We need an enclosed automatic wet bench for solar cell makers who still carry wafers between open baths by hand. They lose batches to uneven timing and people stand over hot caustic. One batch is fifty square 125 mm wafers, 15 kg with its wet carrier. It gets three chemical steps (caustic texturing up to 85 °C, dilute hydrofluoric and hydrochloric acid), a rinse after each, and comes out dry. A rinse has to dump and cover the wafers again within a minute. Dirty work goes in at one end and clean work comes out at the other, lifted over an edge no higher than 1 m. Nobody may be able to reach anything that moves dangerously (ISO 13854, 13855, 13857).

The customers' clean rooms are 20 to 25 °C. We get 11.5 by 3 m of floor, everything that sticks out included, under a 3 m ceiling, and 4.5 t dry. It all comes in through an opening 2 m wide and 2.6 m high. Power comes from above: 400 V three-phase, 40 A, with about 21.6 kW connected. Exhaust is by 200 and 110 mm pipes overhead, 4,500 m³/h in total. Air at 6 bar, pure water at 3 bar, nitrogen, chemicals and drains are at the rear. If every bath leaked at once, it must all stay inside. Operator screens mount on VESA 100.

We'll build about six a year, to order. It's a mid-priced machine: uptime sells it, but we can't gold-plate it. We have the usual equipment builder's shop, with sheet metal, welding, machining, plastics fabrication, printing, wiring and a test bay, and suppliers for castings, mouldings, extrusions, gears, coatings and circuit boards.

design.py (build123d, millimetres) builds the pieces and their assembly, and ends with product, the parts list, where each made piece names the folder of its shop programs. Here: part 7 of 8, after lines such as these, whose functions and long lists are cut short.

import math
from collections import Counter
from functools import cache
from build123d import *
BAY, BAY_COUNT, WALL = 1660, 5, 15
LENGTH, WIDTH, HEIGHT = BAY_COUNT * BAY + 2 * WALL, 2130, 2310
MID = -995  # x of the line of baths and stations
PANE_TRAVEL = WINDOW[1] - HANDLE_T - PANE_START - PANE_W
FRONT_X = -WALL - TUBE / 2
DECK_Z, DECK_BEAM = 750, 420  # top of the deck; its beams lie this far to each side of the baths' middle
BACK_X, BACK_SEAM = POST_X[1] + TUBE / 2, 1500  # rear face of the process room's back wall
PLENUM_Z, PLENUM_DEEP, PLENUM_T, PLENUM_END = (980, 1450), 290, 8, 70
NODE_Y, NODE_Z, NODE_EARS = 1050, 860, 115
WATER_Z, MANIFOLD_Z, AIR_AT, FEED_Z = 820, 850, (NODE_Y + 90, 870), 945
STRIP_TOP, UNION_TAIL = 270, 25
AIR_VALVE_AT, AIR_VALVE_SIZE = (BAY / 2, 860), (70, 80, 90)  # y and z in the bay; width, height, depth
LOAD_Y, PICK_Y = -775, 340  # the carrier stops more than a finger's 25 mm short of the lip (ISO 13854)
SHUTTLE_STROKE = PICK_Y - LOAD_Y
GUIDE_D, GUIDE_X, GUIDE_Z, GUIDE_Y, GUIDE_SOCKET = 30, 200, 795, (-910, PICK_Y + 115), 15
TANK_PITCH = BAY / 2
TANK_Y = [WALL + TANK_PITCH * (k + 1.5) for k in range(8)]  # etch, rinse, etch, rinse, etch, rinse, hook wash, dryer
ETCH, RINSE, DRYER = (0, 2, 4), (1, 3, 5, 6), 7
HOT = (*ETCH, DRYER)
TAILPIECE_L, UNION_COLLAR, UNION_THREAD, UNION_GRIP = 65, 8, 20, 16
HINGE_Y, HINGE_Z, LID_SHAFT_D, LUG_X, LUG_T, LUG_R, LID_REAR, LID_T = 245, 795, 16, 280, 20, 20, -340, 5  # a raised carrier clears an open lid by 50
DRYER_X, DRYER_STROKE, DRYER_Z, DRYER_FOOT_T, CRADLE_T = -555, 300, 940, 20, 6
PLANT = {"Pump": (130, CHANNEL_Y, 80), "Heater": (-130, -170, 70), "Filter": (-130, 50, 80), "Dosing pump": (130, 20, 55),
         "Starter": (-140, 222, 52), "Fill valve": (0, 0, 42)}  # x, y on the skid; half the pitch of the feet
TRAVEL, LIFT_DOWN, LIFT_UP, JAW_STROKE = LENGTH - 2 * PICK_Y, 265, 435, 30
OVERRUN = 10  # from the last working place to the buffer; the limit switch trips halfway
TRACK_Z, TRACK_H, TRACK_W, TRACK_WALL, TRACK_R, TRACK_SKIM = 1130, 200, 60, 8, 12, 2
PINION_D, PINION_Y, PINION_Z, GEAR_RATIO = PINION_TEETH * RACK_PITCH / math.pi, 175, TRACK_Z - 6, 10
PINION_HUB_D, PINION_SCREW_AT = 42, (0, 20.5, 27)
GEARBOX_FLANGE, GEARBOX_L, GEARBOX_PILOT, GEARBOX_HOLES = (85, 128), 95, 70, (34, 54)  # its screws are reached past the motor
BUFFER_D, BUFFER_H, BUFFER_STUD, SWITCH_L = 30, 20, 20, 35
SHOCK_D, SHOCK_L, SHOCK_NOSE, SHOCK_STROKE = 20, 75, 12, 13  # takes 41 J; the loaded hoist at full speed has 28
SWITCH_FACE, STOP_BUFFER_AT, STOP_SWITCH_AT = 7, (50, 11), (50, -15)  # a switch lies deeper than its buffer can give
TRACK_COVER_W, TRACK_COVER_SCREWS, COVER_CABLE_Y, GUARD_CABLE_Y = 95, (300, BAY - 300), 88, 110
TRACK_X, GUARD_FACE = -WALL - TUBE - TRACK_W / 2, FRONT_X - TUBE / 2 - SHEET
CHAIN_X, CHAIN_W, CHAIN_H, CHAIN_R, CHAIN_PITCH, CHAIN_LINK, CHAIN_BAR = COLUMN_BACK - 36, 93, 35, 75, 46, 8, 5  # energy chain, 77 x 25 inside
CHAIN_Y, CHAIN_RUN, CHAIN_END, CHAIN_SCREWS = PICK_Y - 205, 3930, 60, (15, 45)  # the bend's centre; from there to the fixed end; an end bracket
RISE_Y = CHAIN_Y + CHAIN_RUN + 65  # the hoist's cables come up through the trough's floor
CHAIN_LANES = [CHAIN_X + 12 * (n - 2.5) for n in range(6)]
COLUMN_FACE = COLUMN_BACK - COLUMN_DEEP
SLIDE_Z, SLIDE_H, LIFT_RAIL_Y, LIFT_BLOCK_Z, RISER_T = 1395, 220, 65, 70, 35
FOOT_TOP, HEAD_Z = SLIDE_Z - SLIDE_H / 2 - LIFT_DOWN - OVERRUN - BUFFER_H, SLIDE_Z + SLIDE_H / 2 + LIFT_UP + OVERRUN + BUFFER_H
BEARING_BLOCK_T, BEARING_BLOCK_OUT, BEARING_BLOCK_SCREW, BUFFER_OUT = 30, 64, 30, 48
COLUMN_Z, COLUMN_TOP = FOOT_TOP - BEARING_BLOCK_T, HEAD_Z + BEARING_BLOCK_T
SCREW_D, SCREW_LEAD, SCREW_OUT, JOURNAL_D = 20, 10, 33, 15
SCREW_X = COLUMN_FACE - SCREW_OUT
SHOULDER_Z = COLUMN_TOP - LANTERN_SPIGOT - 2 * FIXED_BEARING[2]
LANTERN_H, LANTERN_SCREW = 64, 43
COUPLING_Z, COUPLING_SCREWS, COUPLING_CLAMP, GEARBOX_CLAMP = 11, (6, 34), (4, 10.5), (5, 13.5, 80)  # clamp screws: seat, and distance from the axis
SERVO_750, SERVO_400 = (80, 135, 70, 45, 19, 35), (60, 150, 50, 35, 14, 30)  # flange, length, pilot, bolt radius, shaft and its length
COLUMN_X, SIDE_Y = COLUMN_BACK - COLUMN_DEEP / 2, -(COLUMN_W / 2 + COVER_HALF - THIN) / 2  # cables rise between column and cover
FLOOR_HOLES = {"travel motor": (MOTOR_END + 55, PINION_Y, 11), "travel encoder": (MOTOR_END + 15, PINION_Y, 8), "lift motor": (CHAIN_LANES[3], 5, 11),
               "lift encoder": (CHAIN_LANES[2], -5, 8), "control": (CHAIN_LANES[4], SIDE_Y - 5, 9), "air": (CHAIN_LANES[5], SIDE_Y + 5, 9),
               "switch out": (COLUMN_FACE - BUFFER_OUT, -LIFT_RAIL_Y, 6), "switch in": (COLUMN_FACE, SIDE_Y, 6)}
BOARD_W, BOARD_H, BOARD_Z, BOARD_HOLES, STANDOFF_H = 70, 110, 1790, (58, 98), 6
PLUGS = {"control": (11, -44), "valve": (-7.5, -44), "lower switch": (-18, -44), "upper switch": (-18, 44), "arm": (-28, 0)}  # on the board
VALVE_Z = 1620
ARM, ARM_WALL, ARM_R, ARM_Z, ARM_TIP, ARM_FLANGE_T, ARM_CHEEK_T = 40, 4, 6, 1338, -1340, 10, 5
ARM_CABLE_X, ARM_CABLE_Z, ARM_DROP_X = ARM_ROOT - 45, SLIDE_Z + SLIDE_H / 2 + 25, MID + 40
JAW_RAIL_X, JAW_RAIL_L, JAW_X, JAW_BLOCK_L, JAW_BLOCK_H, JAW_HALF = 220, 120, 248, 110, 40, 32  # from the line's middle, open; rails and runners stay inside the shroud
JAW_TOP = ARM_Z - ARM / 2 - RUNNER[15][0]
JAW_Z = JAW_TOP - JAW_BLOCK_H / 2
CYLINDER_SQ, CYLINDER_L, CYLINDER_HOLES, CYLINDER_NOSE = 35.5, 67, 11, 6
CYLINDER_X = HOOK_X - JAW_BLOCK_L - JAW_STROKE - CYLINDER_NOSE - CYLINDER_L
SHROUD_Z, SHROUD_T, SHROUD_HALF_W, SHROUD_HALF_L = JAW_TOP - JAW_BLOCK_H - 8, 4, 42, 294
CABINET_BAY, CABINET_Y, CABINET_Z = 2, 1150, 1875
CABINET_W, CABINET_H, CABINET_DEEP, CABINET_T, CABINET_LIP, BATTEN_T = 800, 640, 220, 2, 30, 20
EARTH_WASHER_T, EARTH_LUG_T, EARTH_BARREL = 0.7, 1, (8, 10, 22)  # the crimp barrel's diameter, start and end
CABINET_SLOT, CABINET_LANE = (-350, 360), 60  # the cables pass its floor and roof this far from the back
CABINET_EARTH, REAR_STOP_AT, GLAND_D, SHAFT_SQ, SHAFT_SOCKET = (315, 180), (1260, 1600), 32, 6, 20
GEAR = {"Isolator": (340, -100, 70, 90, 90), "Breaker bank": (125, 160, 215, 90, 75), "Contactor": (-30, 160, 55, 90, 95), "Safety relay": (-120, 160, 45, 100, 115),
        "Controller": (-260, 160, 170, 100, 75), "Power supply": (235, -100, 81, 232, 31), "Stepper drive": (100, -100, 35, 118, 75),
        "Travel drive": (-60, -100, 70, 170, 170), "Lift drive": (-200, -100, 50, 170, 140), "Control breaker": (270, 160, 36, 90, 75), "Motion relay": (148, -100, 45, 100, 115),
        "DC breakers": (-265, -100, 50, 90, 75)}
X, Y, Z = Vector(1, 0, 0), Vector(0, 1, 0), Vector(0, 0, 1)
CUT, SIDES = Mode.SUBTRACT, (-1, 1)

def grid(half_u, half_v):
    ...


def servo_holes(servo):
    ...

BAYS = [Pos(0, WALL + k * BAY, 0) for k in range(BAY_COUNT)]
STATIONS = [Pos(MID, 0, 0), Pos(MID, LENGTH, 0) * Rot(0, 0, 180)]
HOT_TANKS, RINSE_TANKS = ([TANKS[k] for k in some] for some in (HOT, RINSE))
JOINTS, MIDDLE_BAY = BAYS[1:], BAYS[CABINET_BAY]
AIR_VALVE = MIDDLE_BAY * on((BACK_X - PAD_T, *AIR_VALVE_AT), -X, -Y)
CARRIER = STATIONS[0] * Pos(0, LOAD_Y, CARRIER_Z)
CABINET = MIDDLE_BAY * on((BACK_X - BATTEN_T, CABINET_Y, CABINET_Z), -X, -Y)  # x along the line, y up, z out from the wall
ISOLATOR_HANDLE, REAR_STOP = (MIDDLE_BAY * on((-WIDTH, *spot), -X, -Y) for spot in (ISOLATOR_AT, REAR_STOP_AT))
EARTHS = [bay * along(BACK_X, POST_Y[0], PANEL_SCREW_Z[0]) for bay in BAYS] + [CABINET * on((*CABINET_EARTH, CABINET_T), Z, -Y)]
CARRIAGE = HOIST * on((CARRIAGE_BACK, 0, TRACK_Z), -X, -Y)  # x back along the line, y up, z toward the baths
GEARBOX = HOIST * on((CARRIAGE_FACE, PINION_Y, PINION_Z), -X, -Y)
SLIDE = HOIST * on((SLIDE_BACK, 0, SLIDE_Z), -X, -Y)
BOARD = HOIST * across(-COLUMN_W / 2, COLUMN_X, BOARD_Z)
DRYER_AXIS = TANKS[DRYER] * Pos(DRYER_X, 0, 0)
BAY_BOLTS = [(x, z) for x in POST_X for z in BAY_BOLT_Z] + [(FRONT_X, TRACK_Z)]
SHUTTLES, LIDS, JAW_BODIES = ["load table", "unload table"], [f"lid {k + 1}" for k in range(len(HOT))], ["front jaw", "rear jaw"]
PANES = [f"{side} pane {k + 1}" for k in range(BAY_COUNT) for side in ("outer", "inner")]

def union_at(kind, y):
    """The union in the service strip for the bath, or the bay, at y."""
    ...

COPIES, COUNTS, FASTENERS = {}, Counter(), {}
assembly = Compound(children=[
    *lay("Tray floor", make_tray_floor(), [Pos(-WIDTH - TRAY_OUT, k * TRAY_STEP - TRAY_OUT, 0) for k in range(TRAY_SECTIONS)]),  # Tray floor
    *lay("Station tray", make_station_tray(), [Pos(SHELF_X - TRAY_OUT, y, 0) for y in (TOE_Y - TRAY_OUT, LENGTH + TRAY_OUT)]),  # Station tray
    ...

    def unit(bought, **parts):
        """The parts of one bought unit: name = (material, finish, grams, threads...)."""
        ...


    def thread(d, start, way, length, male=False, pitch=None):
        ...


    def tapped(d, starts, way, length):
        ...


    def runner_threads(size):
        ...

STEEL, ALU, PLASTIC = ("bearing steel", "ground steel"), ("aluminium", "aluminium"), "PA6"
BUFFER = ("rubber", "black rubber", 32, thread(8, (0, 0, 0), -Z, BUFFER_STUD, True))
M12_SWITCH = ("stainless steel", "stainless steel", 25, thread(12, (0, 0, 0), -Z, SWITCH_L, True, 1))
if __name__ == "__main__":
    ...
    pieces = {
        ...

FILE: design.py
        **unit("profile rail and carriage 25, thin dense chrome, sealed, butt-jointed set 8280 long, 26.5 kN", Travel_rail=(*STEEL, 5330), End_rail=(*STEEL, 2630), Travel_block=(*STEEL, 510, *runner_threads(25))),
        **unit("profile rail and carriage 20, thin dense chrome, sealed, 970 long, 17.8 kN", Lift_rail=(*STEEL, 2140), Lift_block=(*STEEL, 300, *runner_threads(20))),
        **unit("profile rail and carriage 15, stainless, sealed, 120 long, 8.3 kN", Jaw_rail=("stainless steel", "ground steel", 175), Jaw_runner=("stainless steel", "ground steel", 180, *runner_threads(15))),
        **unit("helical rack and pinion set, module 2, 28 teeth, hardened, electroless nickel", Rack=("steel", "ground steel", 6800), End_rack=("steel", "ground steel", 3360),
               Pinion=("steel", "ground steel", 500, thread(5, (0, 12.5, PINION_SCREW_AT[2]), Y, PINION_HUB_D / 2 - 12.5))),
        **unit("planetary gearbox 10:1, size 80, 38 N m, 61 N m peak, with slotted flange for rack drives", Gearbox=(*ALU, 1700, *tapped(5, [(x, y, GEARBOX_L) for x, y in servo_holes(SERVO_750)], -Z, 14)),
               Gearbox_output=(*STEEL, 550), Gearbox_input=(*STEEL, 350, thread(4, (-0.5, *GEARBOX_CLAMP[1:]), -X, 12))),
        **unit("servo motor 230 V 750 W, 2.39 N m, with multi-turn encoder", Travel_motor=("aluminium", "black paint", 2000), Travel_rotor=(*STEEL, 900)),
        **unit("servo motor 230 V 400 W, 1.27 N m, with spring brake 1.6 N m and multi-turn encoder", Lift_motor=("aluminium", "black paint", 1300), Lift_rotor=(*STEEL, 500)),
        **unit("hydraulic shock absorber M20 x 1.5, stroke 13, 41 J, stainless", Travel_buffer=("stainless steel", "stainless steel", 150, thread(SHOCK_D, (0, 0, 0), -Z, SHOCK_L, True, 1.5))),
        **unit("lock nut M20 x 1.5, stainless", Buffer_nut=("stainless steel", "stainless steel", 9, thread(SHOCK_D, (0, 0, 0), Z, 6, False, 1.5))),
        **unit("rubber buffer 30 x 20, stud M8", Lift_buffer=BUFFER),
        **unit("photo switch M12 x 1, 24 V, background suppression, set between 10 and 50 mm", Limit_switch=M12_SWITCH),
        **unit("photo sensor M12 x 1, 24 V, 300 mm, sheathed in PFA", Carrier_sensor=("PTFE", "white plastic", 10, M12_SWITCH[3])),
        **unit("PTFE nut M12 x 1", Sensor_nut=("PTFE", "white plastic", 1.8, thread(12, (0, 0, 0), Z, 6, False, 1))),
        **unit("angular contact ball bearing 7202, 15 x 35 x 11", Fixed_outer_ring=(*STEEL, 30), Fixed_inner_ring=(*STEEL, 15)),
        "Floating outer ring": {"bought": "BEARING 6002"}, "Floating inner ring": {"bought": "BEARING 6002"},
        "Circlip": {"bought": "external circlip DIN 471 15 x 1", "material": "spring steel", "finish": "blackened steel", "grams": 1, "flexible": True},
        **unit("ball screw and nut 20 x 10, thin dense chrome, with wipers, thread 985 long, 12 kN", Ball_screw=(*STEEL, 2300, thread(JOURNAL_D, (0, 0, 22), Z, 10, True, 1)), Ball_nut=(*STEEL, 380)),
        **unit("self-locking bearing nut M15 x 1", Lock_nut=("steel", "blackened steel", 15, thread(JOURNAL_D, (0, 0, 0), Z, 8.6, False, 1))),
        **unit("bellows coupling 12 to 14, 4.5 N m, with clamping hubs", Coupling=(*ALU, 60, *tapped(3, [(-0.5, COUPLING_CLAMP[1], z) for z in COUPLING_SCREWS], -X, 9))),
        **unit("male-female hexagon standoff M3 x 6 + 6, brass", Standoff=("brass", "brass", 1.4, thread(3, (0, 0, 0), -Z, 6, True), thread(3, (0, 0, STANDOFF_H), -Z, 5))),
        **unit("5/2 valve with spring return and throttles for the jaws, body 18 wide, coil 24 V 3 W", Jaw_valve=(*ALU, 120)),
        **unit("compact air cylinder 20 x 30, outside thread M8, with reed switch", Jaw_cylinder=(*ALU, 150, *tapped(5, [(x, y, 0) for x, y in grid(CYLINDER_HOLES, CYLINDER_HOLES)], Z, 10)),
               Jaw_piston=("stainless steel", "stainless steel", 50, thread(8, (0, 0, CYLINDER_L + CYLINDER_NOSE + JAW_STROKE), Z, 14, True))),
    }
    bodies = {"frame": []}
    for copy in (copy for copies in COPIES.values() for copy in copies):
        bodies.setdefault(copy["body"], []).append(copy["name"])


    # ================================================================ what holds it together
    LINE = (-LENGTH, 2 * LENGTH)
    IN_BAY = [(WALL + k * BAY, WALL + (k + 1) * BAY) for k in range(BAY_COUNT)]
    AT_TANK = [(y - TANK_PITCH / 2, y + TANK_PITCH / 2) for y in TANK_Y]
    AT_END, OUTSIDE = [(LINE[0], LENGTH / 2), (LENGTH / 2, LINE[1])], [(LINE[0], 0), (LENGTH, LINE[1])]

    def middle(copy):
        return Vector(*[sum(span) / 2 for span in copy["box"]])

    def find(names, stretch=LINE):
        """The copies of the pieces named whose middles lie in a stretch of the line."""
        return [copy for name in names.split(", ") for copy in COPIES[name] if stretch[0] < middle(copy).Y < stretch[1]]

    def overlap(a, b):
        """How far two copies reach past each other along the three axes, the least first."""
        return sorted(min(p[1], q[1]) - max(p[0], q[0]) for p, q in zip(a["box"], b["box"]))

    def joined(how, first, second, stretches=(LINE,)):
        """A join for each copy of the first pieces that lies against one of the second."""
        pairs = [(a, b) for stretch in stretches for a in find(first, stretch) for b in find(second, stretch) if a is not b and a["body"] == b["body"]]
        seams = [(a["name"], b["name"]) for a, b in pairs if overlap(a, b)[0] > -0.3 and overlap(a, b)[1] > 2]
        return [[a, b, how] for k, (a, b) in enumerate(seams) if (b, a) not in seams[:k]]

    POST, TUBES = "Post, Corner post, Track post", "Long tube, Short tube, Base tube, Short base tube, Tie tube"
    TROUGH, BODIES, FLANGES, WALL_UNIONS = "Trough floor, Feed floor", "Tank body, Rinse body", "Tank flange, Rinse flange", "Wall union, Overflow union, Tube union"
    DOOR_WALL, WINDOW_WALL, DECKS = "Door wall, First door wall", "Window wall, First window wall", "Deck, First deck, Last deck"
    TRAY, RIMS = "Tray floor, Station tray", "Side rim, Right rim, Left rim, Station rim, Front rim"
    STATION_SIDES, CHEEKS = "Station side, Station door side", "Cheek, Control cheek"
    # Plastics are welded by hot gas with a rod; the seams of tanks, tray and plenums go all round and are spark tested.
    # The bolt sleeves' welds are ground flush where bay meets bay.
    # Guide posts and bush blocks are welded with the rods in them, so that their bores lie in line. Every steel screw on the hoist gets threadlocker.
    # The doors lift out and the terminals swivel on friction pivots; both are drawn fixed
    joins = [
        *joined("weld", "Tray floor, Station tray, Side rim, Right rim, Left rim", "Tray floor"),
        *joined("weld", "Station rim, Front rim", "Station tray"),
        *joined("weld", RIMS, RIMS),
        *joined("rests", "Levelling foot, Chiller", TRAY),
        *joined("weld", TUBES + ", Track beam, Foot plate, Bolt sleeve", POST, IN_BAY),
        *joined("weld", "Long tube, Base tube, Dryer plate", "Long tube", IN_BAY),
        *joined("weld", "Foot sleeve", "Base tube, Short base tube, Station runner, Station stub"),
        *joined("weld", "Bolt sleeve", "Tie tube"),
        *joined("press", "Track dowel", "Track post"),
        *joined("weld", WINDOW_WALL + ", Sump floor", DOOR_WALL, IN_BAY),
        *joined("weld", "Pane track, Upper pane track, Front roof", WINDOW_WALL, IN_BAY),
        *joined("weld", "Door tongue, Station tongue", "Door, Station door"),
        *joined("snap", "Door latch, Station latch", "Door, Station door"),
        *joined("glue", "Pane handle, Window tag", "Pane"),
        *joined("weld", "Upper end wall, Cable duct, Lintel", "Lower end wall"),
        *joined("weld", "End pane frame, Cable duct, Hatch trim", "Upper end wall"),
        *joined("weld", "Hatch ledge", "Hatch trim"),
        *joined("weld", "Wall cleat", "Lower end wall, Upper end wall"),
        *joined("weld", "Front roof, Vent stub, Lamp shade, Lamp cap", "Rear roof", IN_BAY),
        *joined("rests", "Fan unit", "Front roof"),
        *joined("weld", "Sump floor, Service strip, Pump skid", "Sump floor", IN_BAY),
        *joined("weld", "Sump kerb", "Sump floor, Service strip, " + DOOR_WALL, IN_BAY),
        *joined("weld", WALL_UNIONS + ", Sump pad", "Service strip"),
        *joined("weld", "Mounting pad", "Back wall, Plenum"),
        *joined("weld", TROUGH + ", Apron, Back wall, Dryer foot, Deck kerb, Deck spigot", DECKS, IN_BAY),
        *joined("weld", "Deck kerb", "Apron, Back wall", IN_BAY),
        *joined("weld", "Seam cap", "Deck kerb")[::2],
        *joined("weld", "Lane guard, Chain guide, Glide bar", TROUGH, IN_BAY),
        *joined("weld", "Plenum", "Back wall, Plenum end, Exhaust duct", IN_BAY),
        *joined("weld", "Plenum end", "Back wall", IN_BAY),
        *joined("weld", "Exhaust damper", "Exhaust duct"),
        *joined("weld", "Lamp cap", "Lamp shade"),
        *joined("weld", FLANGES + ", Tank end, Tank rib, Nest, Sparger, Spigot, Fill spigot, Drain tailpiece, Dump tailpiece", BODIES),
        *joined("weld", "Tank end, Tank collar, Lid bearing, Weir spigot, Standpipe", FLANGES),
        *joined("weld", "Spray bar, Gas bar, Feed tail", "Tank collar"),
        *joined("weld", "Waste tailpiece, Dump pipe", "Dump elbow"),
        *joined("weld", "Dump saddle", "Dump pipe, Sump floor"),
        *joined("weld", "Lid lug", "Lid"),
        *joined("press", "Lid pin", "Lid shaft"),
        *joined("weld", "Cradle arm", "Cradle head"),
        *joined("rests", "Reservoir", "Pump skid"),
        *joined("weld", "Station runner, Station stub, Station cross tube, Bed tube, Foot plate, Leg sleeve", "Station leg", OUTSIDE),
        *joined("weld", "Station cross tube", "Station stub"),
        *joined("press", "Leg cap", "Station leg"),
        *joined("weld", "Cleat, Front block, Hood side", STATION_SIDES),
        *joined("weld", "Hood side, Cheek block, Lip top, Lip front", CHEEKS),
        *joined("weld", "Well side, Guide post, Inner sill, Outer sill", "Shuttle bed"),
        *joined("weld", "Shelf top, Fascia block", "Shelf side, Station side"),
        *joined("weld", "Shelf side", "Station tray"),
        *joined("weld", "Bush block, Table nest, Centring key", "Shuttle table"),
        *joined("snap", "Bush", "Bush block"),
        *joined("snap", "Keeper rod", "Carrier end"),
        *joined("weld", "Rod collar", "Slotted rod"),
        ["Wafers-1", "Slotted rod-5", "rests"], ["Wafers-1", "Slotted rod-6", "rests"],
        *joined("clamp", "Panel clamp", "Touch panel"),
        *joined("glue", "Screen tape", "Monitor, Screen"),
        *joined("press", "Cable entry", DOOR_WALL),
        *joined("weld", "Cabinet batten", "Upper back wall"),
        *joined("press", "Cabinet nut, Earth nut", "Cabinet"),
        *joined("glue", "Cabinet seal", "Cabinet cover"),
        *joined("clamp", "Gearbox input", "Travel rotor"),
        *joined("press", "Neck dowel", "Carriage plate"),
        *joined("press", "Column dowel", "Carriage neck"),
        *joined("press", "Fixed inner ring, Floating inner ring", "Ball screw"),
        *joined("clamp", "Coupling", "Ball screw, Lift rotor"),
        ["Column cap-1", "Column cover-2", "weld"],
        ["Track plough-1", "Upper column back-1", "weld"], ["Track plough-2", "Lower column back-1", "weld"],
        *joined("weld", "Column floor", "Lower column back"),
        *joined("weld", "Motor hood, Motor hood end", "Column cover, Motor hood"),
        *joined("clamp", "Slot lip", "Column cover"),
        *joined("weld", "Arm beam, Arm cheek", "Arm flange"),
        *joined("snap", "Beam grommet", "Arm beam, Upper arm plough"),
        *joined("weld", "Arm cheek, Arm tip, Cylinder bracket, Upper arm plough, Lower arm plough", "Arm beam"),
        *joined("weld", "Upper arm plough", "Arm cheek"),
    ]

    # ================================================================ how it moves
    def joint(name, kind, base, at, axis, span=None, moves=None, **more):
        return {"name": name, "type": kind, "on": base, "moves": moves or name, "at": list(at), "axis": list(axis), **({"range": list(span)} if span else {}), **more}

    def stop(name, at, *between):
        return {"joint": name, "at": at, "between": list(between)}

    def drive(name, fixed, moving, rated, peak, speed, **more):
        return {"joint": name, "by": [fixed, moving], "rated": rated, "peak": peak, "speed": speed, **more}

    HOOK_WASH = TANK_Y[RINSE[-1]] - PICK_Y
    TRAVEL_RANGE, LIFT_RANGE = (-OVERRUN, TRAVEL + OVERRUN), (-LIFT_DOWN - OVERRUN, LIFT_UP + OVERRUN)
    # The controller lets the hoist travel only when it is fully raised, and dip only at a station whose lid stands open.
    joints = [
        joint("travel", "slide", "frame", CARRIAGE.position, Y, TRAVEL_RANGE, "carriage"),
        joint("lift", "slide", "carriage", SLIDE.position, Z, LIFT_RANGE, "arm", after={"travel": HOOK_WASH}),
        joint("pinion", "hinge", "carriage", GEARBOX.position, X),
        joint("travel rotor", "hinge", "carriage", GEARBOX.position, X),
        joint("lift screw", "hinge", "carriage", (SCREW_X, PICK_Y, SHOULDER_Z), Z),
        *[joint(jaw, "slide", "arm", (MID + s * JAW_X, PICK_Y, JAW_TOP), -s * X, (0, JAW_STROKE)) for jaw, s in zip(JAW_BODIES, (1, -1))],
        *[joint(table, "slide", "frame", (end * Pos(0, LOAD_Y, GUIDE_Z)).position, way, (0, SHUTTLE_STROKE)) for table, end, way in zip(SHUTTLES, STATIONS, (Y, -Y))],
        *[joint(lid, "hinge", "frame", (tank * Pos(0, HINGE_Y, HINGE_Z)).position, -X, (0, 90)) for lid, tank in zip(LIDS, HOT_TANKS)],
        joint("dryer lift", "slide", "frame", (DRYER_AXIS * Pos(0, 0, DRYER_Z)).position, Z, (0, DRYER_STROKE), "cradle", after={LIDS[-1]: 90}),
        *[joint(pane, "slide", "frame", middle(COPIES["Pane"][k]), -Y if k % 2 else Y, (0, PANE_TRAVEL), lifts_off=True) for k, pane in enumerate(PANES)],
        joint("carrier", "slide", SHUTTLES[0], CARRIER.position, Z, (0, LIFT_UP), loose=True),  # the hooks take it from nest to nest
    ]
    window_walls = ["First window wall-1"] + [copy["name"] for copy in COPIES["Window wall"]]
    stops = [
        *[stop("travel", at, "Carriage plate-1", f"Travel buffer-{k + 1}") for k, at in enumerate(TRAVEL_RANGE)],
        *[stop("lift", at, "Riser-1", f"Lift buffer-{k + 1}") for k, at in enumerate(LIFT_RANGE)],
        *[stop(jaw, at, f"Jaw piston-{k + 1}", f"Jaw cylinder-{k + 1}") for k, jaw in enumerate(JAW_BODIES) for at in (0, JAW_STROKE)],
        *[stop(table, at, f"Shuttle slider-{k + 1}", f"Shuttle cylinder-{k + 1}") for k, table in enumerate(SHUTTLES) for at in (0, SHUTTLE_STROKE)],
        *[stop(lid, 0, f"Lid-{k + 1}", f"Tank collar-{tank + 1}") for k, (lid, tank) in enumerate(zip(LIDS, HOT))],
        *[stop("dryer lift", at, "Dryer carriage-1", "Dryer axis-1") for at in (0, DRYER_STROKE)],
        *[stop(pane, 0, f"Pane handle-{k + 1}", window_walls[k // 2]) for k, pane in enumerate(PANES)],
        *[stop(pane, PANE_TRAVEL, f"Pane-{k // 2 * 2 + 1}", f"Pane handle-{k // 2 * 2 + 2}") for k, pane in enumerate(PANES)],
    ]
    couples = [
        {"follows": "pinion", "drive": "travel", "ratio": 360 / (math.pi * PINION_D), "between": ["Pinion-1", "End rack-1"], "unit": True},
        {"follows": "travel rotor", "drive": "pinion", "ratio": GEAR_RATIO, "between": ["Gearbox input-1", "Gearbox output-1"], "unit": True},
        {"follows": "lift screw", "drive": "lift", "ratio": -360 / SCREW_LEAD, "between": ["Ball screw-1", "Ball nut-1"], "unit": True},
    ]
    # Past a limit switch the drives are held to their rated force.
    # A shuttle moves within the operator's reach, so it runs both ways at 2.0 bar: 53 N after its seals, half as much again as a full load needs and under the 75 N of ISO 14120.
    drives = [
        drive("travel", "Travel motor-1", "Travel rotor-1", 750, 2000, 800),
        drive("lift", "Lift motor-1", "Lift rotor-1", 710, 2100, 400, brake=True),
        *[drive(jaw, f"Jaw cylinder-{k + 1}", f"Jaw piston-{k + 1}", 141, 141, 30) for k, jaw in enumerate(JAW_BODIES)],
        *[drive(table, f"Shuttle cylinder-{k + 1}", f"Shuttle slider-{k + 1}", 53, 98, 150) for k, table in enumerate(SHUTTLES)],
        *[drive(lid, f"Lid actuator-{k + 1}", f"Lid actuator hub-{k + 1}", 5.3, 5.3, 45) for k, lid in enumerate(LIDS)],
        drive("dryer lift", "Dryer axis-1", "Dryer carriage-1", 400, 600, 50, brake=True),
    ]

    # ================================================================ order of assembly
    def own(copy):
        """A screw, or anything else that stands on what it is fixed to, comes along its own axis."""
        return Plane(copy["place"]).z_dir

    def behind(copy):
        return -own(copy)

    def outward(copy):
        return X if middle(copy).X > MID else -X

    def step(way, travel, *names):
        return [{"put": list(names), "from": [round(v, 4) for v in way], "travel": travel}]

    def put(names, way, travel, stretch=LINE):
        """Steps that bring copies in, the lower ones first; those that touch each other come in steps of their own."""
        batches = []
        for copy in sorted(find(names, stretch), key=lambda copy: round(middle(copy).Z)):
            side = way(copy) if callable(way) else way
            last = max((k for k, (_, batch) in enumerate(batches) if any(overlap(copy, other)[0] > -0.5 for other in batch)), default=-1)
            free = [batch for other_side, batch in batches[last + 1:] if other_side == side]
            if free:
                free[0].append(copy)
            else:
                batches.append((side, [copy]))
        return [step(side, travel, *[copy["name"] for copy in batch])[0] for side, batch in batches]

    def whole(names, way, travel, stretch=LINE):
        """The parts of a bought unit come in one step."""
        return step(way, travel, *[copy["name"] for copy in find(names, stretch)])

    def led(copies, *moves):
        """Each copy is led in by several straight moves, given from its place outward."""
        return [{"put": [copy["name"]], "path": [list(move) for move in moves]} for copy in copies]

    def screws(names, stretch=LINE):
        return chain(*[put(name, own, int(FASTENERS[name].split("x")[-1]) + 30, stretch) for name in names.split(", ")])

    def chain(*stages):
        return [one for stage in stages for one in stage]

    def group(name, way, travel, *stages):
        """Built aside, then brought in as one."""
        return [{"group": name, "steps": chain(*stages)}, *step(way, travel, "@" + name)]

    def lowered(name, *stages):
        """Built aside, then brought in over the track beam and lowered into its place."""
        return [{"group": name, "steps": chain(*stages)}, {"put": ["@" + name], "path": [list(Z * 1150), list(X * WIDTH)]}]

    def tank_steps(k):
        at = AT_TANK[k]
        tank = lowered(f"tank {k + 1}", put(BODIES, Z, 300, at), put("Tank end", outward, 20, at), put("Tank rib", -Z, 60, at), put(FLANGES, Z, 150, at), put("Sparger", Z, 350, at), put("Nest, Standpipe", Z, 350, at),
                       group(f"outlet {k + 1}", -Z, 100, put("Drain tailpiece, Dump tailpiece", Z, 30, at), put("Drain nut, Dump nut", Z, 100, at)),
                       put("Spigot, Fill spigot, Weir spigot", own, 250, at), put("Probe seal", -Z, 250, at), put("Bath probe, Weir probe", -Z, 350, at),
                       put("Probe nut", Z, 320, at), put("Tank collar", Z, 150, at), put("Feed tail", own, 250, at), put("Spray bar, Gas bar, Lid bearing", Z, 150, at),
                       put("Spray nozzle", own, 20, at))
        return chain(put("Tank seal", Z, 300, at), tank, screws("Tank screw", at), valve_steps(k))

    def valve_steps(k):
        """Sideways, with the unions' nuts run back."""
        at = AT_TANK[k]
        built, brought = group(f"valve {k + 1}", -Y if (TANK_Y[k] - WALL) % BAY < BAY / 2 else Y, 600, put("Drain valve, Dump valve", Z, 30, at), put("Drain ring, Dump ring", own, 20, at))
        return [built, {**brought, "aside": {nut["name"]: list(own(nut) * UNION_THREAD) for nut in find("Drain nut, Dump nut, Waste nut", at)}}]

    def waste_steps(k):
        at = AT_TANK[k]
        return group(f"waste pipe {k + 1}", -X, WIDTH, put("Waste tailpiece", Z, 30, at), put("Waste nut", -Z, 100, at), put("Dump elbow", -Z, 30, at),
                     put("Dump pipe", -X, 30, at), put("Dump saddle", -Z, 60, at))

    def foot_steps(at):
        return chain(put("Foot plate, Foot sleeve", -Z, 70, at), put("Levelling foot", -Z, 130, at), put("Foot nut", Z, 70, at))

    def carrier_steps():
        return group("wafer carrier", Z, 400, put("Slotted rod", X, 600), put("Rod collar", outward, 30), put("Carrier end", outward, 20), put("Wafers, Keeper rod", Z, 200),
                     screws("Carrier screw"), put("Lifting pin", own, 20), screws("Lifting pin screw"))

    def dryer_steps():
        return chain(put("Dryer spacer, Dryer foot", Z, HEIGHT), whole("Dryer axis, Dryer carriage", Z, HEIGHT), screws("Dryer axis screw"),
                     lowered("cradle", put("Cradle head", Z, 100), put("Cradle arm", X, 900)), screws("Cradle screw"))

    def hot_bath_steps(k):
        at = AT_TANK[k]
        return chain(lowered(f"lid of tank {k + 1}", put("Lid", Z, 20, at), put("Lid lug", -Z, 60, at)), put("Lid shaft", -X, 1500, at),
                     whole("Lid actuator, Lid actuator hub", -X, 600, at), screws("Lid actuator screw", at), put("Lid pin", Y, 60, at),
                     group(f"skid {k + 1}", -X, 700, put("Pump skid", Z, 30, at), put(", ".join([*PLANT, "Gas heater"]), Z, 400, at), screws("Skid screw", at), put("Reservoir", Z, 400, at)))

    def bay_steps(k):
        at, slid = IN_BAY[k], BAY + 50
        tanks = [n for n, y in enumerate(TANK_Y) if at[0] < y < at[1]]
        return group(
            f"bay {k + 1}", Z, HEIGHT,
            put(POST, Z, 100, at), put("Long tube, Short tube, Base tube, Short base tube, Dryer plate", Z, HEIGHT, at), put("Tie tube", endward, 60, at),
            put("Bolt sleeve", Y, 60, at), put("Track beam", Y, slid, at), foot_steps(at),
            put("Sump floor, Sump kerb", X, WIDTH, at), put(DOOR_WALL, X, 30, at), screws("Wall screw", at), put("Door", X, 30, at), put("Door tongue, Door latch", -X, WIDTH, at),
            *[waste_steps(n) for n in tanks if n in RINSE],
            put(f"{DECKS}, {TROUGH}, Back wall, Upper back wall, Lane guard, Chain guide, Glide bar", Y, slid, at), screws("Back wall screw", at),
            put("Deck kerb", Z, 300, at), put("Deck spigot", own, 250, at),
            *[tank_steps(n) for n in tanks], dryer_steps() if DRYER in tanks else [], *[hot_bath_steps(n) for n in tanks if n in HOT],
            put("Apron", Y, slid, at), put("Bay node, Water manifold, Rinse manifold", -X, 600, at), put("Wall sensor", X, WIDTH, at),
            screws("Bay node screw, Manifold screw, Wall sensor screw", at),
            group(f"plenum {k + 1}", -X, 600, put("Plenum", Z, 500, at), put("Plenum end", Z, 500, at)),
            put("Mounting pad", -X, 600, at), put("Air dump valve, Exhaust switch", -X, 600, at), screws("Pad screw", at),
            group(f"service strip {k + 1}", -X, 100, put("Service strip", -X, 30, at), put(WALL_UNIONS + ", Sump pad", own, 60, at), put("Leak sensor", own, 60, at), screws("Leak sensor screw", at)))

    def track_steps():
        """Once the bays are bolted and dowelled, rails and racks go on across their joints."""
        lengths = sorted(find("Travel rail, End rail, Rack, End rack"), key=lambda copy: middle(copy).Y)
        count, over_beam = len(BAY_BOLTS), (Z * 300, X * 300)
        bolts = [chain(*[step(way, travel, *[copy["name"] for copy in COPIES[name][n::count]]) for n in range(count - 1)], led(COPIES[name][count - 1::count], way * travel, *over_beam))
                 for name, way, travel in (("Bay bolt", -Y, 150), ("Bay nut", Y, 25))]
        return chain(*bolts, led(find("Track dowel"), Y * -130, *over_beam), *[step(Y, LENGTH, copy["name"]) for copy in lengths], screws("Travel rail screw, Rack screw"),
                     led(find("Track cover"), X * -60, Y * LENGTH), led(find("Seam cap"), Z * 40, Y * 100, Z * 700, X * WIDTH))

    def housing_steps():
        """With the hoist on its rails and the pinion set into mesh, the end stops go on and the track is closed."""
        ends = [group(f"end stop {k + 1}", out, 150, put("End stop", Z, 100, at), put("Travel buffer, Travel limit switch", own, 90, at), put("Travel switch nut, Buffer nut", own, 60, at))
                for k, (at, out) in enumerate(zip(AT_END, (-Y, Y)))]
        return chain(*ends, screws("End stop screw"), *[step(Y, LENGTH, copy["name"]) for copy in find("Track hood, Track pan")], screws("Track cover screw, Track pan screw"),
                     *[step(Y, LENGTH, copy["name"]) for copy in find("Upper track lip, Lower track lip")])

    def closing_steps(k):
        at = IN_BAY[k]
        return chain(
            group(f"window {k + 1}", X, 100, put(WINDOW_WALL, X, 30, at), put("Pane track", -X, 60, at), put("Pane", Z, 1100, at), put("Upper pane track", Z, 400, at),
                  put("Pane handle", X, 100, at), put("Window tag", -X, 60, at), put("Window switch", -X, 60, at), screws("Window switch screw", at)),
            group(f"roof {k + 1}", Z, 400, put("Rear roof", Z, 30, at), put("Lamp shade", -Z, 350, at), put("Lamp cap", Y, 30, at), put("Lamp", -Y, 800, at),
                  put("Lamp door", -Y, 100, at), screws("Lamp door screw, Lamp foot screw", at), put("Vent stub, Roof grommet", Z, 30, at)),
            put("Front roof", Z, 30, at), put("Exhaust duct, Exhaust damper, Fan unit", Z, 1100, at))

    def hoist_steps():
        spindle = group("spindle", Z, 1100, whole("Ball screw, Ball nut", Z, 100), put("Nut block", Z, 700), screws("Ball nut screw"),
                        whole("Floating outer ring, Floating inner ring", -Z, 30), put("Circlip", -Z, 30))
        carriage = group("carriage", X, 60, put("Carriage plate", X, 30), put("Neck dowel", -X, 30), put("Travel block", X, 60), screws("Travel block screw"),
                         group("jack", -X, 40, put("Jack screw", Z, 30), put("Jack nut", Z, 50), put("Jack block", Z, 50)), screws("Jack block screw"))
        neck = group("neck", X, 30, put("Carriage neck", X, 30), put("Column dowel", -X, 30))
        backs = chain(group("upper back", Z, 1200, put("Upper column back", Z, 30), step(X, 30, "Track plough-1")),
                      group("lower back", -Z, 200, put("Lower column back", Z, 30), step(X, 30, "Track plough-2"), put("Column floor", -Z, 30)), screws("Column back screw, Column floor screw"))
        travel_drive = group("travel drive", -X, 300, whole("Gearbox, Gearbox output, Gearbox input", -X, 100), put("Pinion", X, 50), screws("Pinion screw"),
                             whole("Travel motor, Travel rotor", -X, 60), screws("Travel motor screw, Gearbox clamp screw"))
        jaws = [[{"group": f"jaw {n}", "steps": step(way, 30, f"Jaw cylinder-{n}", f"Jaw piston-{n}") + step(way, 30, f"Jaw block-{n}")},
                 {"put": [f"@jaw {n}"], "path": [list(way * 150), list(Z * -100)]}] for n, way in ((1, X), (2, -X))]
        arm = group("arm", -X, 60, put("Arm beam", Z, 60), put("Arm flange", X, 30), put("Arm cheek", Z, 200), put("Arm tip", -X, 30), put("Cylinder bracket, Jaw rail", -Z, 60),
                    put("Upper arm plough", Z, 200), put("Lower arm plough", -Z, 60), screws("Jaw rail screw"), put("Beam grommet", own, 200),
                    put("Jaw runner", outward, 100), *jaws, screws("Jaw cylinder screw, Jaw block screw"), put("Jaw shroud", -X, 700), screws("Shroud screw"),
                    put("Carrier sensor", own, 40), put("Sensor nut", own, 20), put("Shroud end", outward, 80), screws("Shroud end screw"), put("Hook", outward, 30), screws("Hook screw"))
        return group(
            "hoist", -Y, 800,
            put("Column", Z, 100), put("Lift rail", -X, 30), screws("Lift rail screw"), put("Lift block", Z, 800), put("Lower bearing block", -X, 80), spindle,
            put("Upper bearing block", Z, 120), screws("Bearing block screw"), put("Lift buffer, Lift limit switch", own, 60), put("Lift switch nut", own, 30),
            *[step(Z, 70, f"Fixed outer ring-{n}", f"Fixed inner ring-{n}") for n in (1, 2)], put("Lock nut", Z, 60), put("Motor lantern", Z, 70), screws("Lantern screw"),
            put("Coupling", Z, 70), whole("Lift motor, Lift rotor", Z, 50), screws("Lift motor screw, Coupling screw"),
            put("Riser", -X, 70), put("Slide plate", -X, 30), screws("Lift block screw, Nut block screw"),
            neck, carriage, screws("Column screw"), travel_drive, put("Gearbox washer", own, 30), screws("Gearbox screw"), backs, arm, screws("Arm screw"),
            put("Standoff, Jaw valve", -Y, 30), put("Hoist board", -Y, 30), screws("Board screw, Jaw valve screw"),
            put("Cover spacer", own, 40), group("motor side cover", Z, 1300, step(Z, 30, "Column cover-1"), step(-Y, 30, "Slot lip-1"),
                                                put("Motor hood", Y, 30), put("Motor hood end", -X, 30)),
            group("board side cover", -Y, 300, step(Z, 30, "Column cover-2"), step(Y, 30, "Slot lip-2"), put("Column cap", Z, 30)),
            screws("Column cover screw"))

    def muting_steps(at, out):
        """The switches behind the end wall go in once their station has passed it: through the hatch, and round the end of the well's side."""
        return chain(*[led([copy], outward(copy) * 40, Z * 150 - out * 100, outward(copy) * -200, out * 1300) for copy in find("Muting switch, Muting switch nut", at)])

    def end_steps(k):
        at, out, right, facing = AT_END[k], (-Y, Y)[k], (X, -X)[k], (-Y, X)[k]
        table = group(f"table {k + 1}", Z, 200, put("Shuttle table", Z, 30, at), put("Table nest, Centring key", Z, 70, at), put("Bush block", -Z, 60, at), put("Bush", out, 40, at))
        controls = group(f"controls {k + 1}", Z, 400, put(CHEEKS, Z, 30, at), put("Lip top", Z, 30, at), put("Cheek block", -Z, 60, at), put("Stop collar", own, 30, OUTSIDE[k]),
                         put("Touch panel, Stop button, Start button", own, 60, OUTSIDE[k]), put("Button nut, Panel clamp", behind, 60, OUTSIDE[k]))
        station = group(
            f"station {k + 1}", out, 1500,
            put("Station leg", Z, 100, at), put("Leg sleeve", Y, 60, at), put("Station runner, Station stub, Station cross tube, Bed tube", Z, 800, at),
            foot_steps(OUTSIDE[k]), put("Leg cap", Z, 30, at),
            put(STATION_SIDES, outward, 30, at), put("Side sleeve", own, 30, at), screws("Station side screw", at), put("Station door", right, 30, at), put("Station tongue, Station latch", -right, 80, at),
            put("Cleat, Front block", out, 200, at), put("Shuttle bed", Z, 200, at), screws("Bed screw", at), put("Inner sill, Outer sill", Z, 200, at),
            whole("Shuttle cylinder, Shuttle slider", Z, 200, at), screws("Shuttle cylinder screw", at),
            table, put("Drive sleeve", Z, 100, at), screws("Shuttle table screw", at), put("Guide rod", -out, 1500, at), put("Guide post", behind, 100, at), screws("Guide rod screw", at),
            put("Well side", Z, 500, at), put("Light barrier, Muting sensor", outward, 30, at), screws("Light barrier screw, Muting sensor screw", at),
            put("Muting switch, Muting switch nut", outward, 40, OUTSIDE[k]), put("Hood side", Z, 500, at), controls, put("Lip front", out, 30, at))
        bolts = [{"put": [bolt["name"]], "path": [list(out * 150), list(outward(bolt) * -100), list(out * 1000)]} for bolt in find("Station bolt", at)]
        upper_wall = group(f"end window {k + 1}", out, 60, put("Upper end wall", out, 30, at), put("End pane, End pane gasket", -out, 30, at),
                           put("End pane frame", -out, 30, at), put("Monitor track, Hatch trim", out, 60, at), put("Hatch ledge", out, 60, at),
                           screws("Monitor track bolt", at), put("Track washer, Monitor track nut", own, 30, at))
        terminal = group(f"terminal {k + 1}", Z, 60, put("Terminal arm", Z, 60, at), whole("Monitor, Screen tape, Screen", facing, 60, at), screws("Monitor screw", at),
                         group(f"keyboard tray {k + 1}", Z, 30, put("Keyboard tray", Z, 30, at), put("Tray grommet", own, 20, at)), screws("Tray screw", at), put("Keyboard", Z, 30, at), screws("Keyboard screw", at))
        return chain(put("Wall cleat", out, 100, at), screws("Wall cleat screw", at), put("Lower end wall", out, 30, at), upper_wall, put("Wall sleeve", own, 30, at), screws("End wall screw", at),
                     put("Station spacer", out, 30, at), station, bolts, put("Station nut", own, 80, at), muting_steps(IN_BAY[-k], out), put("Lintel", out, 400, at), screws("Well screw", at),
                     put("Station front", out, 200, at), screws("Station front screw", at), put("Swing arm", Z, 60, at), terminal)

    def cabinet_steps():
        cabinet = group("cabinet", -X, 600, put("Cabinet", -X, 30), put("Cabinet nut, Earth nut, Cabinet gland", own, 20), put("Gland nut", behind, 20), put("Slot edging", Z, 20),
                        put(", ".join(GEAR), -X, 250), screws("Switchgear screw"))
        return chain(put("Cabinet batten", -X, 600), cabinet, screws("Cabinet screw"), put("Earth washer", own, 30), put("Earth lug", own, 30), screws("Earth screw"),
                     group("cabinet cover", -X, 600, put("Cabinet cover", -X, 30), put("Cabinet seal", X, 250)), screws("Cabinet cover screw"), put("Isolator shaft", -X, 450))

    def rear_steps():
        at = IN_BAY[CABINET_BAY]
        panel = group("isolator panel", -X, 100, put("Cabinet rear panel", -X, 30), put("Stop collar", own, 30, at), put("Stop button, Isolator handle", own, 60, at), put("Button nut", behind, 60, at))
        return chain(put("Lower rear panel, Upper rear panel", -X, 30), panel, screws("Rear panel screw"))

    def endward(copy):
        return Y if middle(copy).Y > LENGTH / 2 else -Y

    # The feet are set from above with a box spanner, through the service doors, the rear panels and the stations' doors and fronts.
    order = chain(
        put(TRAY, Z, 30), *[bay_steps(k) for k in range(BAY_COUNT)],
        track_steps(), cabinet_steps(), hoist_steps(), whole("Chain run, Chain bend", -Y, LENGTH // 2), screws("Chain anchor screw, Chain tow screw"), housing_steps(),
        *[closing_steps(k) for k in range(BAY_COUNT)], end_steps(0), end_steps(1), rear_steps(),
        put("Shelf side", Z, 800), put("Fascia block", -Y, 300), put("Shelf top", -X, 450),
        whole("Chiller, Chiller display, Chiller readout, Chiller switch plate, Chiller switch, Chiller grille, Chiller mat", -Y, 900), put("Shelf fascia", -Y, 200), screws("Fascia screw"),
        put("Side rim, Station rim", outward, 60), put("Right rim, Left rim, Front rim", endward, 60),
        put("Cable duct", Z, HEIGHT), put("Name plate, Cord eye, Cable entry", X, 30), whole("Tower bracket, Green lens, Amber lens, Red lens, Tower sounder, Tower cap", X, 30),
        whole("Cord switch, Cord switch head, Cord switch reset", X, 30), screws("Name plate screw, Tower screw, Cord switch screw"), put("Mains adapter", Z, 50), carrier_steps())

    # ================================================================ cables and hoses
    # Rails  400 V 3~ 40 A, 10 mm2: roof - isolator - contactor - breaker bank. From there 1.5 mm2: a C16 for each pair of starters, each starter with
    #        a heater (4.3 A) and a pump (0.6 A), the dryer's also with the gas heater (2.6 A); a C16 for the temperature control unit (9 A).
    #        230 V: breaker bank, a C10 each - travel drive (13 A peak), lift drive (8.5 A peak), fan units (2.6 A). Isolator - control breaker C6 - power supply, terminal's adapter.
    #        24 V 21 A, 4 mm2: power supply - DC breakers, whose five channels take 15 A together. Always on:
    #          2 A, 0.75 mm2: PLC, and in the control cable the hoist board (fused 1 A). 2 A, 0.75 mm2: safety relay and air dump valve.
    #          3 A and 8 A, in one cable of 4 x 2.5 mm2 to the bay nodes: their logic and inputs (1.5 A), and their signal outputs for tower, sounder,
    #          lamps, touch panels and the unload end's PC (5.5 A), so that a stop is shown and sounded. Each output of a node limits its own current.
    #        24 V 8 A, 1.5 mm2, switched: DC breakers - motion relay (10 A) - stepper drive, and the bay nodes' valve coils, dosing pumps and starters (6 A).
    #        Earth: isolator - cabinet and each bay's frame, by leads of their own; motors, pumps, heaters and fans by a core of their cables.
    #        Air 6 bar: service strip - air dump valve - bay nodes and jaw valve. Throttled bleeds keep the cabinet, the track's housing with the motor hood (3 l/s),
    #        the column cover (1 l/s) and the jaw shroud (0.5 l/s) above the room's pressure: the air leaves their gaps at 0.5 m/s or more.
    #        Pure water 3 bar: service strip - manifolds. Chemicals and nitrogen: service strip - fill valves. Waste: each bath, overflow and deck - service strip.
    # Travel motor, encoder: travel drive, by a motor cable (4 x 1.5 mm2) and an encoder cable in the energy chain.
    # Lift motor with brake, encoder: lift drive and its brake output, by a motor cable (4 x 1.5 + 2 x 0.5 mm2) and an encoder cable in the chain and up the column.
    # Jaw valve, lift limit switches, jaw reed switches, carrier sensor: hoist board, which the control cable in the chain ties to the PLC.
    # The jaw valve's coil opens the jaws, so they stay shut when the power fails; without air the hooks hold by their shape.
    # Dryer stepper, brake, encoder and switches: stepper drive, by two cables. Lids, shuttles, drain, dump, fill and water valves: the bay node's valves, by air tubes.
    # Probes, flow meters, reed switches, wall sensors, travel limit switches, start buttons: the bay node's inputs. Starters, dosing pumps: its switched outputs.
    # Lamps, tower with sounder, touch panels, the unload end's PC: its signal outputs, which no stop switches off. Muting sensors and switches: their light barrier.
    # Three stop buttons and the stop cord: safety relay, two channels each. Window switches, light barriers, exhaust switches, leak sensors and the weir probes'
    # contacts: the bay nodes' safe inputs, which the safety relay reads by its own safe bus; the PLC has no part in a stop.
    # An open pane or a hand in a hatch stops all eleven drives: the servos brake and lose their torque, the motion relay drops, the brakes close and the
    # air dump valve vents every cylinder, whereupon all liquid valves shut by their springs. A barrier is muted while a carrier or its table passes:
    # for 3 s at most, and only while a muting switch in each of the two well sides sees the table's edge. They are set to 20, so a hand reaches one side only.
    # The hoist stands 0.1 s after a beam is broken, for which ISO 13855 asks 200 from the beams; the hooks are 278 behind them.
    # A stop button, the cord, a leak or lost exhaust also drops the contactor, and with it pumps, heaters and fan units, which blow less than the exhaust draws.
    # A low weir probe holds its bath's pump and heater off; a high one shuts its water, fill and dosing.
    POWER, SIGNAL, MOTOR, ENCODER, AIR, HOSE = "black rubber", "grey plastic", "orange plastic", "dark grey plastic", "blue plastic", "#e8eef0 plastic"
    cables, lanes, sockets, valves = [], [], [[] for _ in BAYS], [[] for _ in BAYS]
    UNDER_Z, RISE_X, NODE_BACK, SUPPLY_X, HEADER_X, WASTE_X, INLET_Z = 600, BACK_X - 115, BACK_X - 60, -1900, -1860, -1480, 390

    def cable(d, finish, *corners):
        """Straight runs between corners. A corner is x, y, z; then the body it moves with, and its radius if not 3.2 diameters."""
        corners = [(*corner, *("frame", 3.2 * d)[len(tuple(corner)) - 3:]) for corner in corners]
        spots = [Vector(*corner[:3]) for corner in corners]
        ways = [(b - a).normalized() for a, b in zip(spots, spots[1:])]
        through = [(corners[0][3], spots[0], ways[0])]
        for (*_, body, r), spot, before, after in zip(corners[1:], spots[1:], ways, ways[1:]):
            back = r * math.tan(math.radians(before.get_angle(after) / 2))
            through += [(body, spot - before * back, before), (body, spot + after * back, after)]
        through.append((corners[-1][3], spots[-1], ways[-1]))
        apart = [b for a, b in zip(through, through[1:]) if (b[1] - a[1]).length > 0.5]
        cables.append({"d": d, "finish": finish, "through": [[body, [round(v, 1) for v in spot], [round(v, 3) for v in way]] for body, spot, way in through[:1] + apart]})

    def seen(place, *spots):
        return [tuple((place * Pos(*spot)).position) for spot in spots]

    def to_node(d, finish, *corners):
        """On from under the deck to a free socket, or a free valve if it is an air tube, of the bay's node."""
        _, y, z = corners[-1][:3]
        k = int((y - WALL) // BAY)
        used = (valves if finish == AIR else sockets)[k]
        n, node = len(used), BAYS[k].position.Y + NODE_Y
        used.append(d)
        at_y, at_z, back = (node + 2.5 + 13 * n, NODE_Z - 30, NODE_BACK + 6) if finish == AIR else (node - 90 + 14 * (n % 6), NODE_Z - 30 + 25 * (n // 6), NODE_BACK)
        x = RISE_X - 8 * (n % 6)
        cable(d, finish, *corners, *[(x, y, z)] * (abs(y - at_y) > 8 * d), (x, at_y, z), (x, at_y, at_z), (back, at_y, at_z))

    def lug(name, shift=0, end=-1):
        """A terminal under a device in the cabinet, or on top of it."""
        u, v, _, h, deep = GEAR[name]
        return seen(CABINET, (u + shift, v + end * h / 2, min(CABINET_LANE, deep - 10)))[0]

    def from_cabinet(name, shift, to_y):
        """Down through the cabinet's floor, over the plenum, down behind it and along a lane of its own."""
        x, y, z = lug(name, shift)
        lane_x, lane_z = -1960 - 13 * (len(lanes) % 8), 740 - 14 * (len(lanes) // 8)
        lanes.append(name)
        return [(x, y, z), (x, y, PLENUM_Z[1] + 50), (lane_x, y, PLENUM_Z[1] + 50), (lane_x, y, lane_z), (lane_x, to_y, lane_z)]

    def dropped(route, z, *corners):
        return [*route, (*route[-1][:2], z), *corners]

    # in the cabinet
    isolator = lug("Isolator", 0, 1)
    cable(20, POWER, (*isolator[:2], HEIGHT + 240), isolator)
    for n, (d, finish, source, a, load, b) in enumerate([
            (18, POWER, "Isolator", -22, "Contactor", -5), (18, POWER, "Contactor", 16, "Breaker bank", 0), (8, POWER, "Isolator", 15, "Control breaker", 10),
            (6, POWER, "Control breaker", -10, "Power supply", -15), (8, POWER, "Power supply", -30, "DC breakers", 19),
            (6, SIGNAL, "DC breakers", 10, "Motion relay", 5), (8, POWER, "Breaker bank", -20, "Travel drive", -25),
            (8, POWER, "Breaker bank", -32, "Lift drive", 10), (6, SIGNAL, "Motion relay", -5, "Stepper drive", 0), (5, SIGNAL, "Safety relay", 8, "Motion relay", 15),
            (6, SIGNAL, "DC breakers", -20, "Controller", 60), (5, SIGNAL, "Controller", 40, "Safety relay", -15), (5, SIGNAL, "Safety relay", 15, "Contactor", -20),
            (5, SIGNAL, "Safety relay", 0, "Travel drive", 0), (5, SIGNAL, "Safety relay", -5, "Lift drive", -5), (5, SIGNAL, "Controller", 0, "Lift drive", -15),
            (5, SIGNAL, "Controller", 20, "Travel drive", 20), (5, SIGNAL, "Controller", -20, "Stepper drive", -10), (6, SIGNAL, "DC breakers", -10, "Safety relay", -10)]):
        ends = [lug(name, shift, -1 if GEAR[name][1] > 0 else 1) for name, shift in ((source, a), (load, b))]
        cable(d, finish, ends[0], *[(x, y, CABINET_Z + 56 - 2 * n) for x, y, _ in ends], ends[1])
    for k, earth in enumerate(EARTHS):
        barrel, clear = seen(earth, *[(EARTH_BARREL[2] + run, 0, EARTH_WASHER_T + EARTH_BARREL[0] / 2) for run in (0, 50)])
        x, y, z = lug("Isolator", 25, 1)
        route = dropped(from_cabinet("Isolator", 8 * k - 28, clear[1]), clear[2]) if k < BAY_COUNT else [(x, y, z), (x, y, z + 90)]
        cable(6, "green and yellow plastic", *route, clear, barrel)
    x, y, z = lug("Safety relay", CABINET_Y - REAR_STOP_AT[0] - GEAR["Safety relay"][0])
    behind_stop = seen(REAR_STOP, (0, 0, -100), (0, 0, -48.5))
    cable(6, "yellow plastic", (x, y, z), (x, y, PLENUM_Z[1] + 60), (behind_stop[0][0], y, PLENUM_Z[1] + 60), *behind_stop)

    # in the energy chain, which is fixed at mid-travel; its bend, which moves half as far as the hoist, is drawn on the carriage
    LOWER_RUN = DECK_Z + CHAIN_H / 2
    UPPER_RUN, SIDE_LANE, LOOP_X = LOWER_RUN + 2 * CHAIN_R, PICK_Y + SIDE_Y, (COLUMN_FACE - 15, COLUMN_FACE - 85)

    def in_chain(n, *corners):
        x, z, fold_y = CHAIN_LANES[n], UNDER_Z + 65 - 11 * n, CHAIN_Y - CHAIN_R
        return [(x, RISE_Y, z), (x, RISE_Y, LOWER_RUN), (x, fold_y, LOWER_RUN, "carriage", CHAIN_R), (x, fold_y, UPPER_RUN, "carriage", CHAIN_R),
                *[(*corner, "carriage") for corner in corners]]

    def hoist_cable(d, finish, name, shift, n, *corners):
        x, y, z = in_chain(n)[0]
        route = from_cabinet(name, shift, y)
        cable(d, finish, *dropped(route, z), *in_chain(n, *corners))

    def through_floor(hole, top):
        x, y, _ = FLOOR_HOLES[hole]
        return [(x, PICK_Y + y, z) for z in (UPPER_RUN, top)]

    lift_end, socket_x = COLUMN_TOP + LANTERN_H + SERVO_400[1], SCREW_X + SERVO_400[0] / 2 + 12
    for n, (d, finish, kind, back) in enumerate([(9, MOTOR, "motor", 55), (7, ENCODER, "encoder", 15)]):
        rise = through_floor("travel " + kind, PINION_Z - SERVO_750[0] / 2 - 12)
        hoist_cable(d, finish, "Travel drive", 15 - 30 * n, 1 - n, (CHAIN_LANES[1 - n], PICK_Y + 80 - 30 * n, UPPER_RUN), *rise)
        rise = through_floor("lift " + kind, lift_end - back)
        hoist_cable(d, finish, "Lift drive", 10 - 20 * n, 3 - n, *rise, (socket_x, *rise[-1][1:]))
    plug = {name: seen(BOARD, (u, v, STANDOFF_H + 6))[0] for name, (u, v) in PLUGS.items()}
    hoist_cable(8, SIGNAL, "Controller", -40, 4, *through_floor("control", VALVE_Z), plug["control"])
    air = in_chain(5, *through_floor("air", VALVE_Z), (COLUMN_X + 4.5, SIDE_LANE + 4, VALVE_Z))
    x, y, z = seen(AIR_VALVE, (25, -AIR_VALVE_SIZE[1] / 2, 60))[0]
    cable(8, AIR, (x, y, z), (x, RISE_Y, air[0][2]), *air)

    # on the hoist
    def on_carriage(*corners):
        return [(*corner, "carriage") for corner in corners]

    def into_arm(y, lane, *corners):
        """Hangs in a loop beside the slide, passes over it into the hollow beam and comes down inside the shroud."""
        over, hole_x, (down, up) = ARM_CABLE_Z, ARM_DROP_X, LOOP_X
        arm = [(up, y, over), (up, PICK_Y + lane, over), (ARM_CABLE_X, PICK_Y + lane, over), (ARM_CABLE_X, PICK_Y + lane, ARM_Z), (hole_x, PICK_Y + lane, ARM_Z), (hole_x, PICK_Y + lane, JAW_Z + 25), *corners]
        return [(down, y, 1270, "carriage", 35), (up, y, 1270, "arm", 35), *[(*corner, "arm") for corner in arm]]

    port_y, lane_y = CYLINDER_SQ / 2, CYLINDER_SQ / 2 + 14
    for s, port in zip(SIDES, (12, 55)):
        x, z, y = MID + CYLINDER_X + port, VALVE_Z + s * 18, SIDE_LANE + s * 7
        cable(4, AIR, *on_carriage((COLUMN_X - 22.5, SIDE_LANE + 5, z), (LOOP_X[0], y, z)),
              *into_arm(y, s * 6, (MID + 80, PICK_Y + s * lane_y, JAW_Z + 10), (x, PICK_Y + s * lane_y, JAW_Z + 10), (x, PICK_Y + s * port_y, JAW_Z + 10)))
        cable(4, AIR, *[(MID + u * (CYLINDER_X + port), PICK_Y + s * v, JAW_Z - 8, "arm") for u, v in ((1, port_y), (1, lane_y), (-1, lane_y), (-1, port_y))])
    cable(4, SIGNAL, *on_carriage(plug["arm"], (LOOP_X[0], SIDE_LANE, BOARD_Z)), *into_arm(SIDE_LANE, 0, (MID, PICK_Y, JAW_Z + 25), (MID, PICK_Y, SHROUD_Z - 12 + SWITCH_L)))
    for s in SIDES:  # the jaws' reed switches share the carrier sensor's cable
        cable(3, SIGNAL, *[(MID + s * x, PICK_Y + y, JAW_Z - 14, "arm") for x, y in ((6, 0), (80, -lane_y), (CYLINDER_X + 35, -lane_y), (CYLINDER_X + 35, -port_y))])
    switch_x, switch_y, tail = COLUMN_FACE - BUFFER_OUT, PICK_Y - LIFT_RAIL_Y, SWITCH_L - SWITCH_FACE
    cable(4, SIGNAL, *on_carriage((switch_x, switch_y, FOOT_TOP - tail), (switch_x, switch_y, UPPER_RUN), *through_floor("switch in", VALVE_Z + 80), plug["lower switch"]))
    cable(4, SIGNAL, *on_carriage((switch_x, switch_y, HEAD_Z + tail), (switch_x, switch_y, COLUMN_TOP + 25), (COLUMN_FACE + 15, SIDE_LANE, COLUMN_TOP + 25), plug["upper switch"]))
    cable(4, SIGNAL, *on_carriage((COLUMN_X - 9, SIDE_LANE + 3, VALVE_Z + 76), plug["valve"]))
    bleed = into_arm(SIDE_LANE, 0, (MID + CYLINDER_X - ARM_FLANGE_T, PICK_Y, JAW_Z + 25))  # the purge: one bleed opens at the valve, this one in the shroud
    cable(4, AIR, *on_carriage((COLUMN_X - 22.5, SIDE_LANE + 5, VALVE_Z), (LOOP_X[0] + 5, SIDE_LANE, VALVE_Z)), *[(x + 5, y, z - 5, *rest) for x, y, z, *rest in bleed[:-1]], bleed[-1])

    # in each bay
    def union_tail(kind, y):
        x, y, z = union_at(kind, y)
        return x + WALL + UNION_TAIL, y, z

    def supply(d, finish, kind, end):
        """From its union up behind the pumps, and forward to a port."""
        x, y, z = union_tail(kind, end[1])
        cable(d, finish, (x, y, z), (SUPPLY_X, y, z), *[(SUPPLY_X, y, end[2])] * (abs(y - end[1]) > 8 * d), (SUPPLY_X, *end[1:]), end)

    def waste(d, kind, y, start):
        """Down to the sump, and between the pump skids to its union."""
        end = union_tail(kind, y)
        cable(d, HOSE, start, (*start[:2], end[2]), *[(WASTE_X, *end[1:])] * (start[0] > WASTE_X), end)

    inlet, outlet, coil = seen(AIR_VALVE, (0, -20, AIR_VALVE_SIZE[2]), (0, AIR_AT[1] - AIR_VALVE_AT[1], AIR_VALVE_SIZE[2]), (-20, AIR_VALVE_SIZE[1] / 2 + 20, 71))
    supply(12, AIR, "air", inlet)
    taps = [(NODE_BACK + 6, bay.position.Y + AIR_AT[0], AIR_AT[1]) for bay in BAYS]
    cable(12, AIR, taps[0], (HEADER_X, *taps[0][1:]), (HEADER_X, *taps[-1][1:]), taps[-1])
    for port in [outlet, *taps[1:-1]]:
        cable(12, AIR, port, (HEADER_X, *port[1:]))
    cable(6, "yellow plastic", *dropped(from_cabinet("Safety relay", 18, coil[1]), coil[2]), coil)
    x, y, z = seen(CABINET, (0, -CABINET_H / 2, CABINET_LANE))[0]
    cable(6, AIR, (x, y, z), (x, y, PLENUM_Z[1] + 30), (-1930, y, PLENUM_Z[1] + 30), (-1930, inlet[1] - 20, PLENUM_Z[0]), (-1930, inlet[1] - 20, inlet[2] + 10), (inlet[0], inlet[1] - 20, inlet[2] + 10))

    GAP_X, OVER_TRACK = FRONT_X, TRACK_Z + TRACK_H / 2 + 40  # the gap between wall and track beam takes the cables down
    y, z = MIDDLE_BAY.position.Y + GUARD_CABLE_Y, TRACK_Z - TRACK_H / 2 - 20  # the purge of the track's housing
    cable(8, AIR, (inlet[0], inlet[1] + 20, inlet[2] + 10), *[(-1790, v, w) for v, w in ((inlet[1] + 20, inlet[2] + 10), (inlet[1] + 20, UNDER_Z + 72), (y, UNDER_Z + 72))],
          (GAP_X, y, UNDER_Z + 72), (GAP_X, y, z), (GUARD_FACE, y, z))
    NODE_LINKS = [(6, "yellow plastic", -1820, -85), (7, POWER, -1842, -50), (9, POWER, -1808, -24)]  # the safe bus, the switched and the unswitched 24 V, from node to node
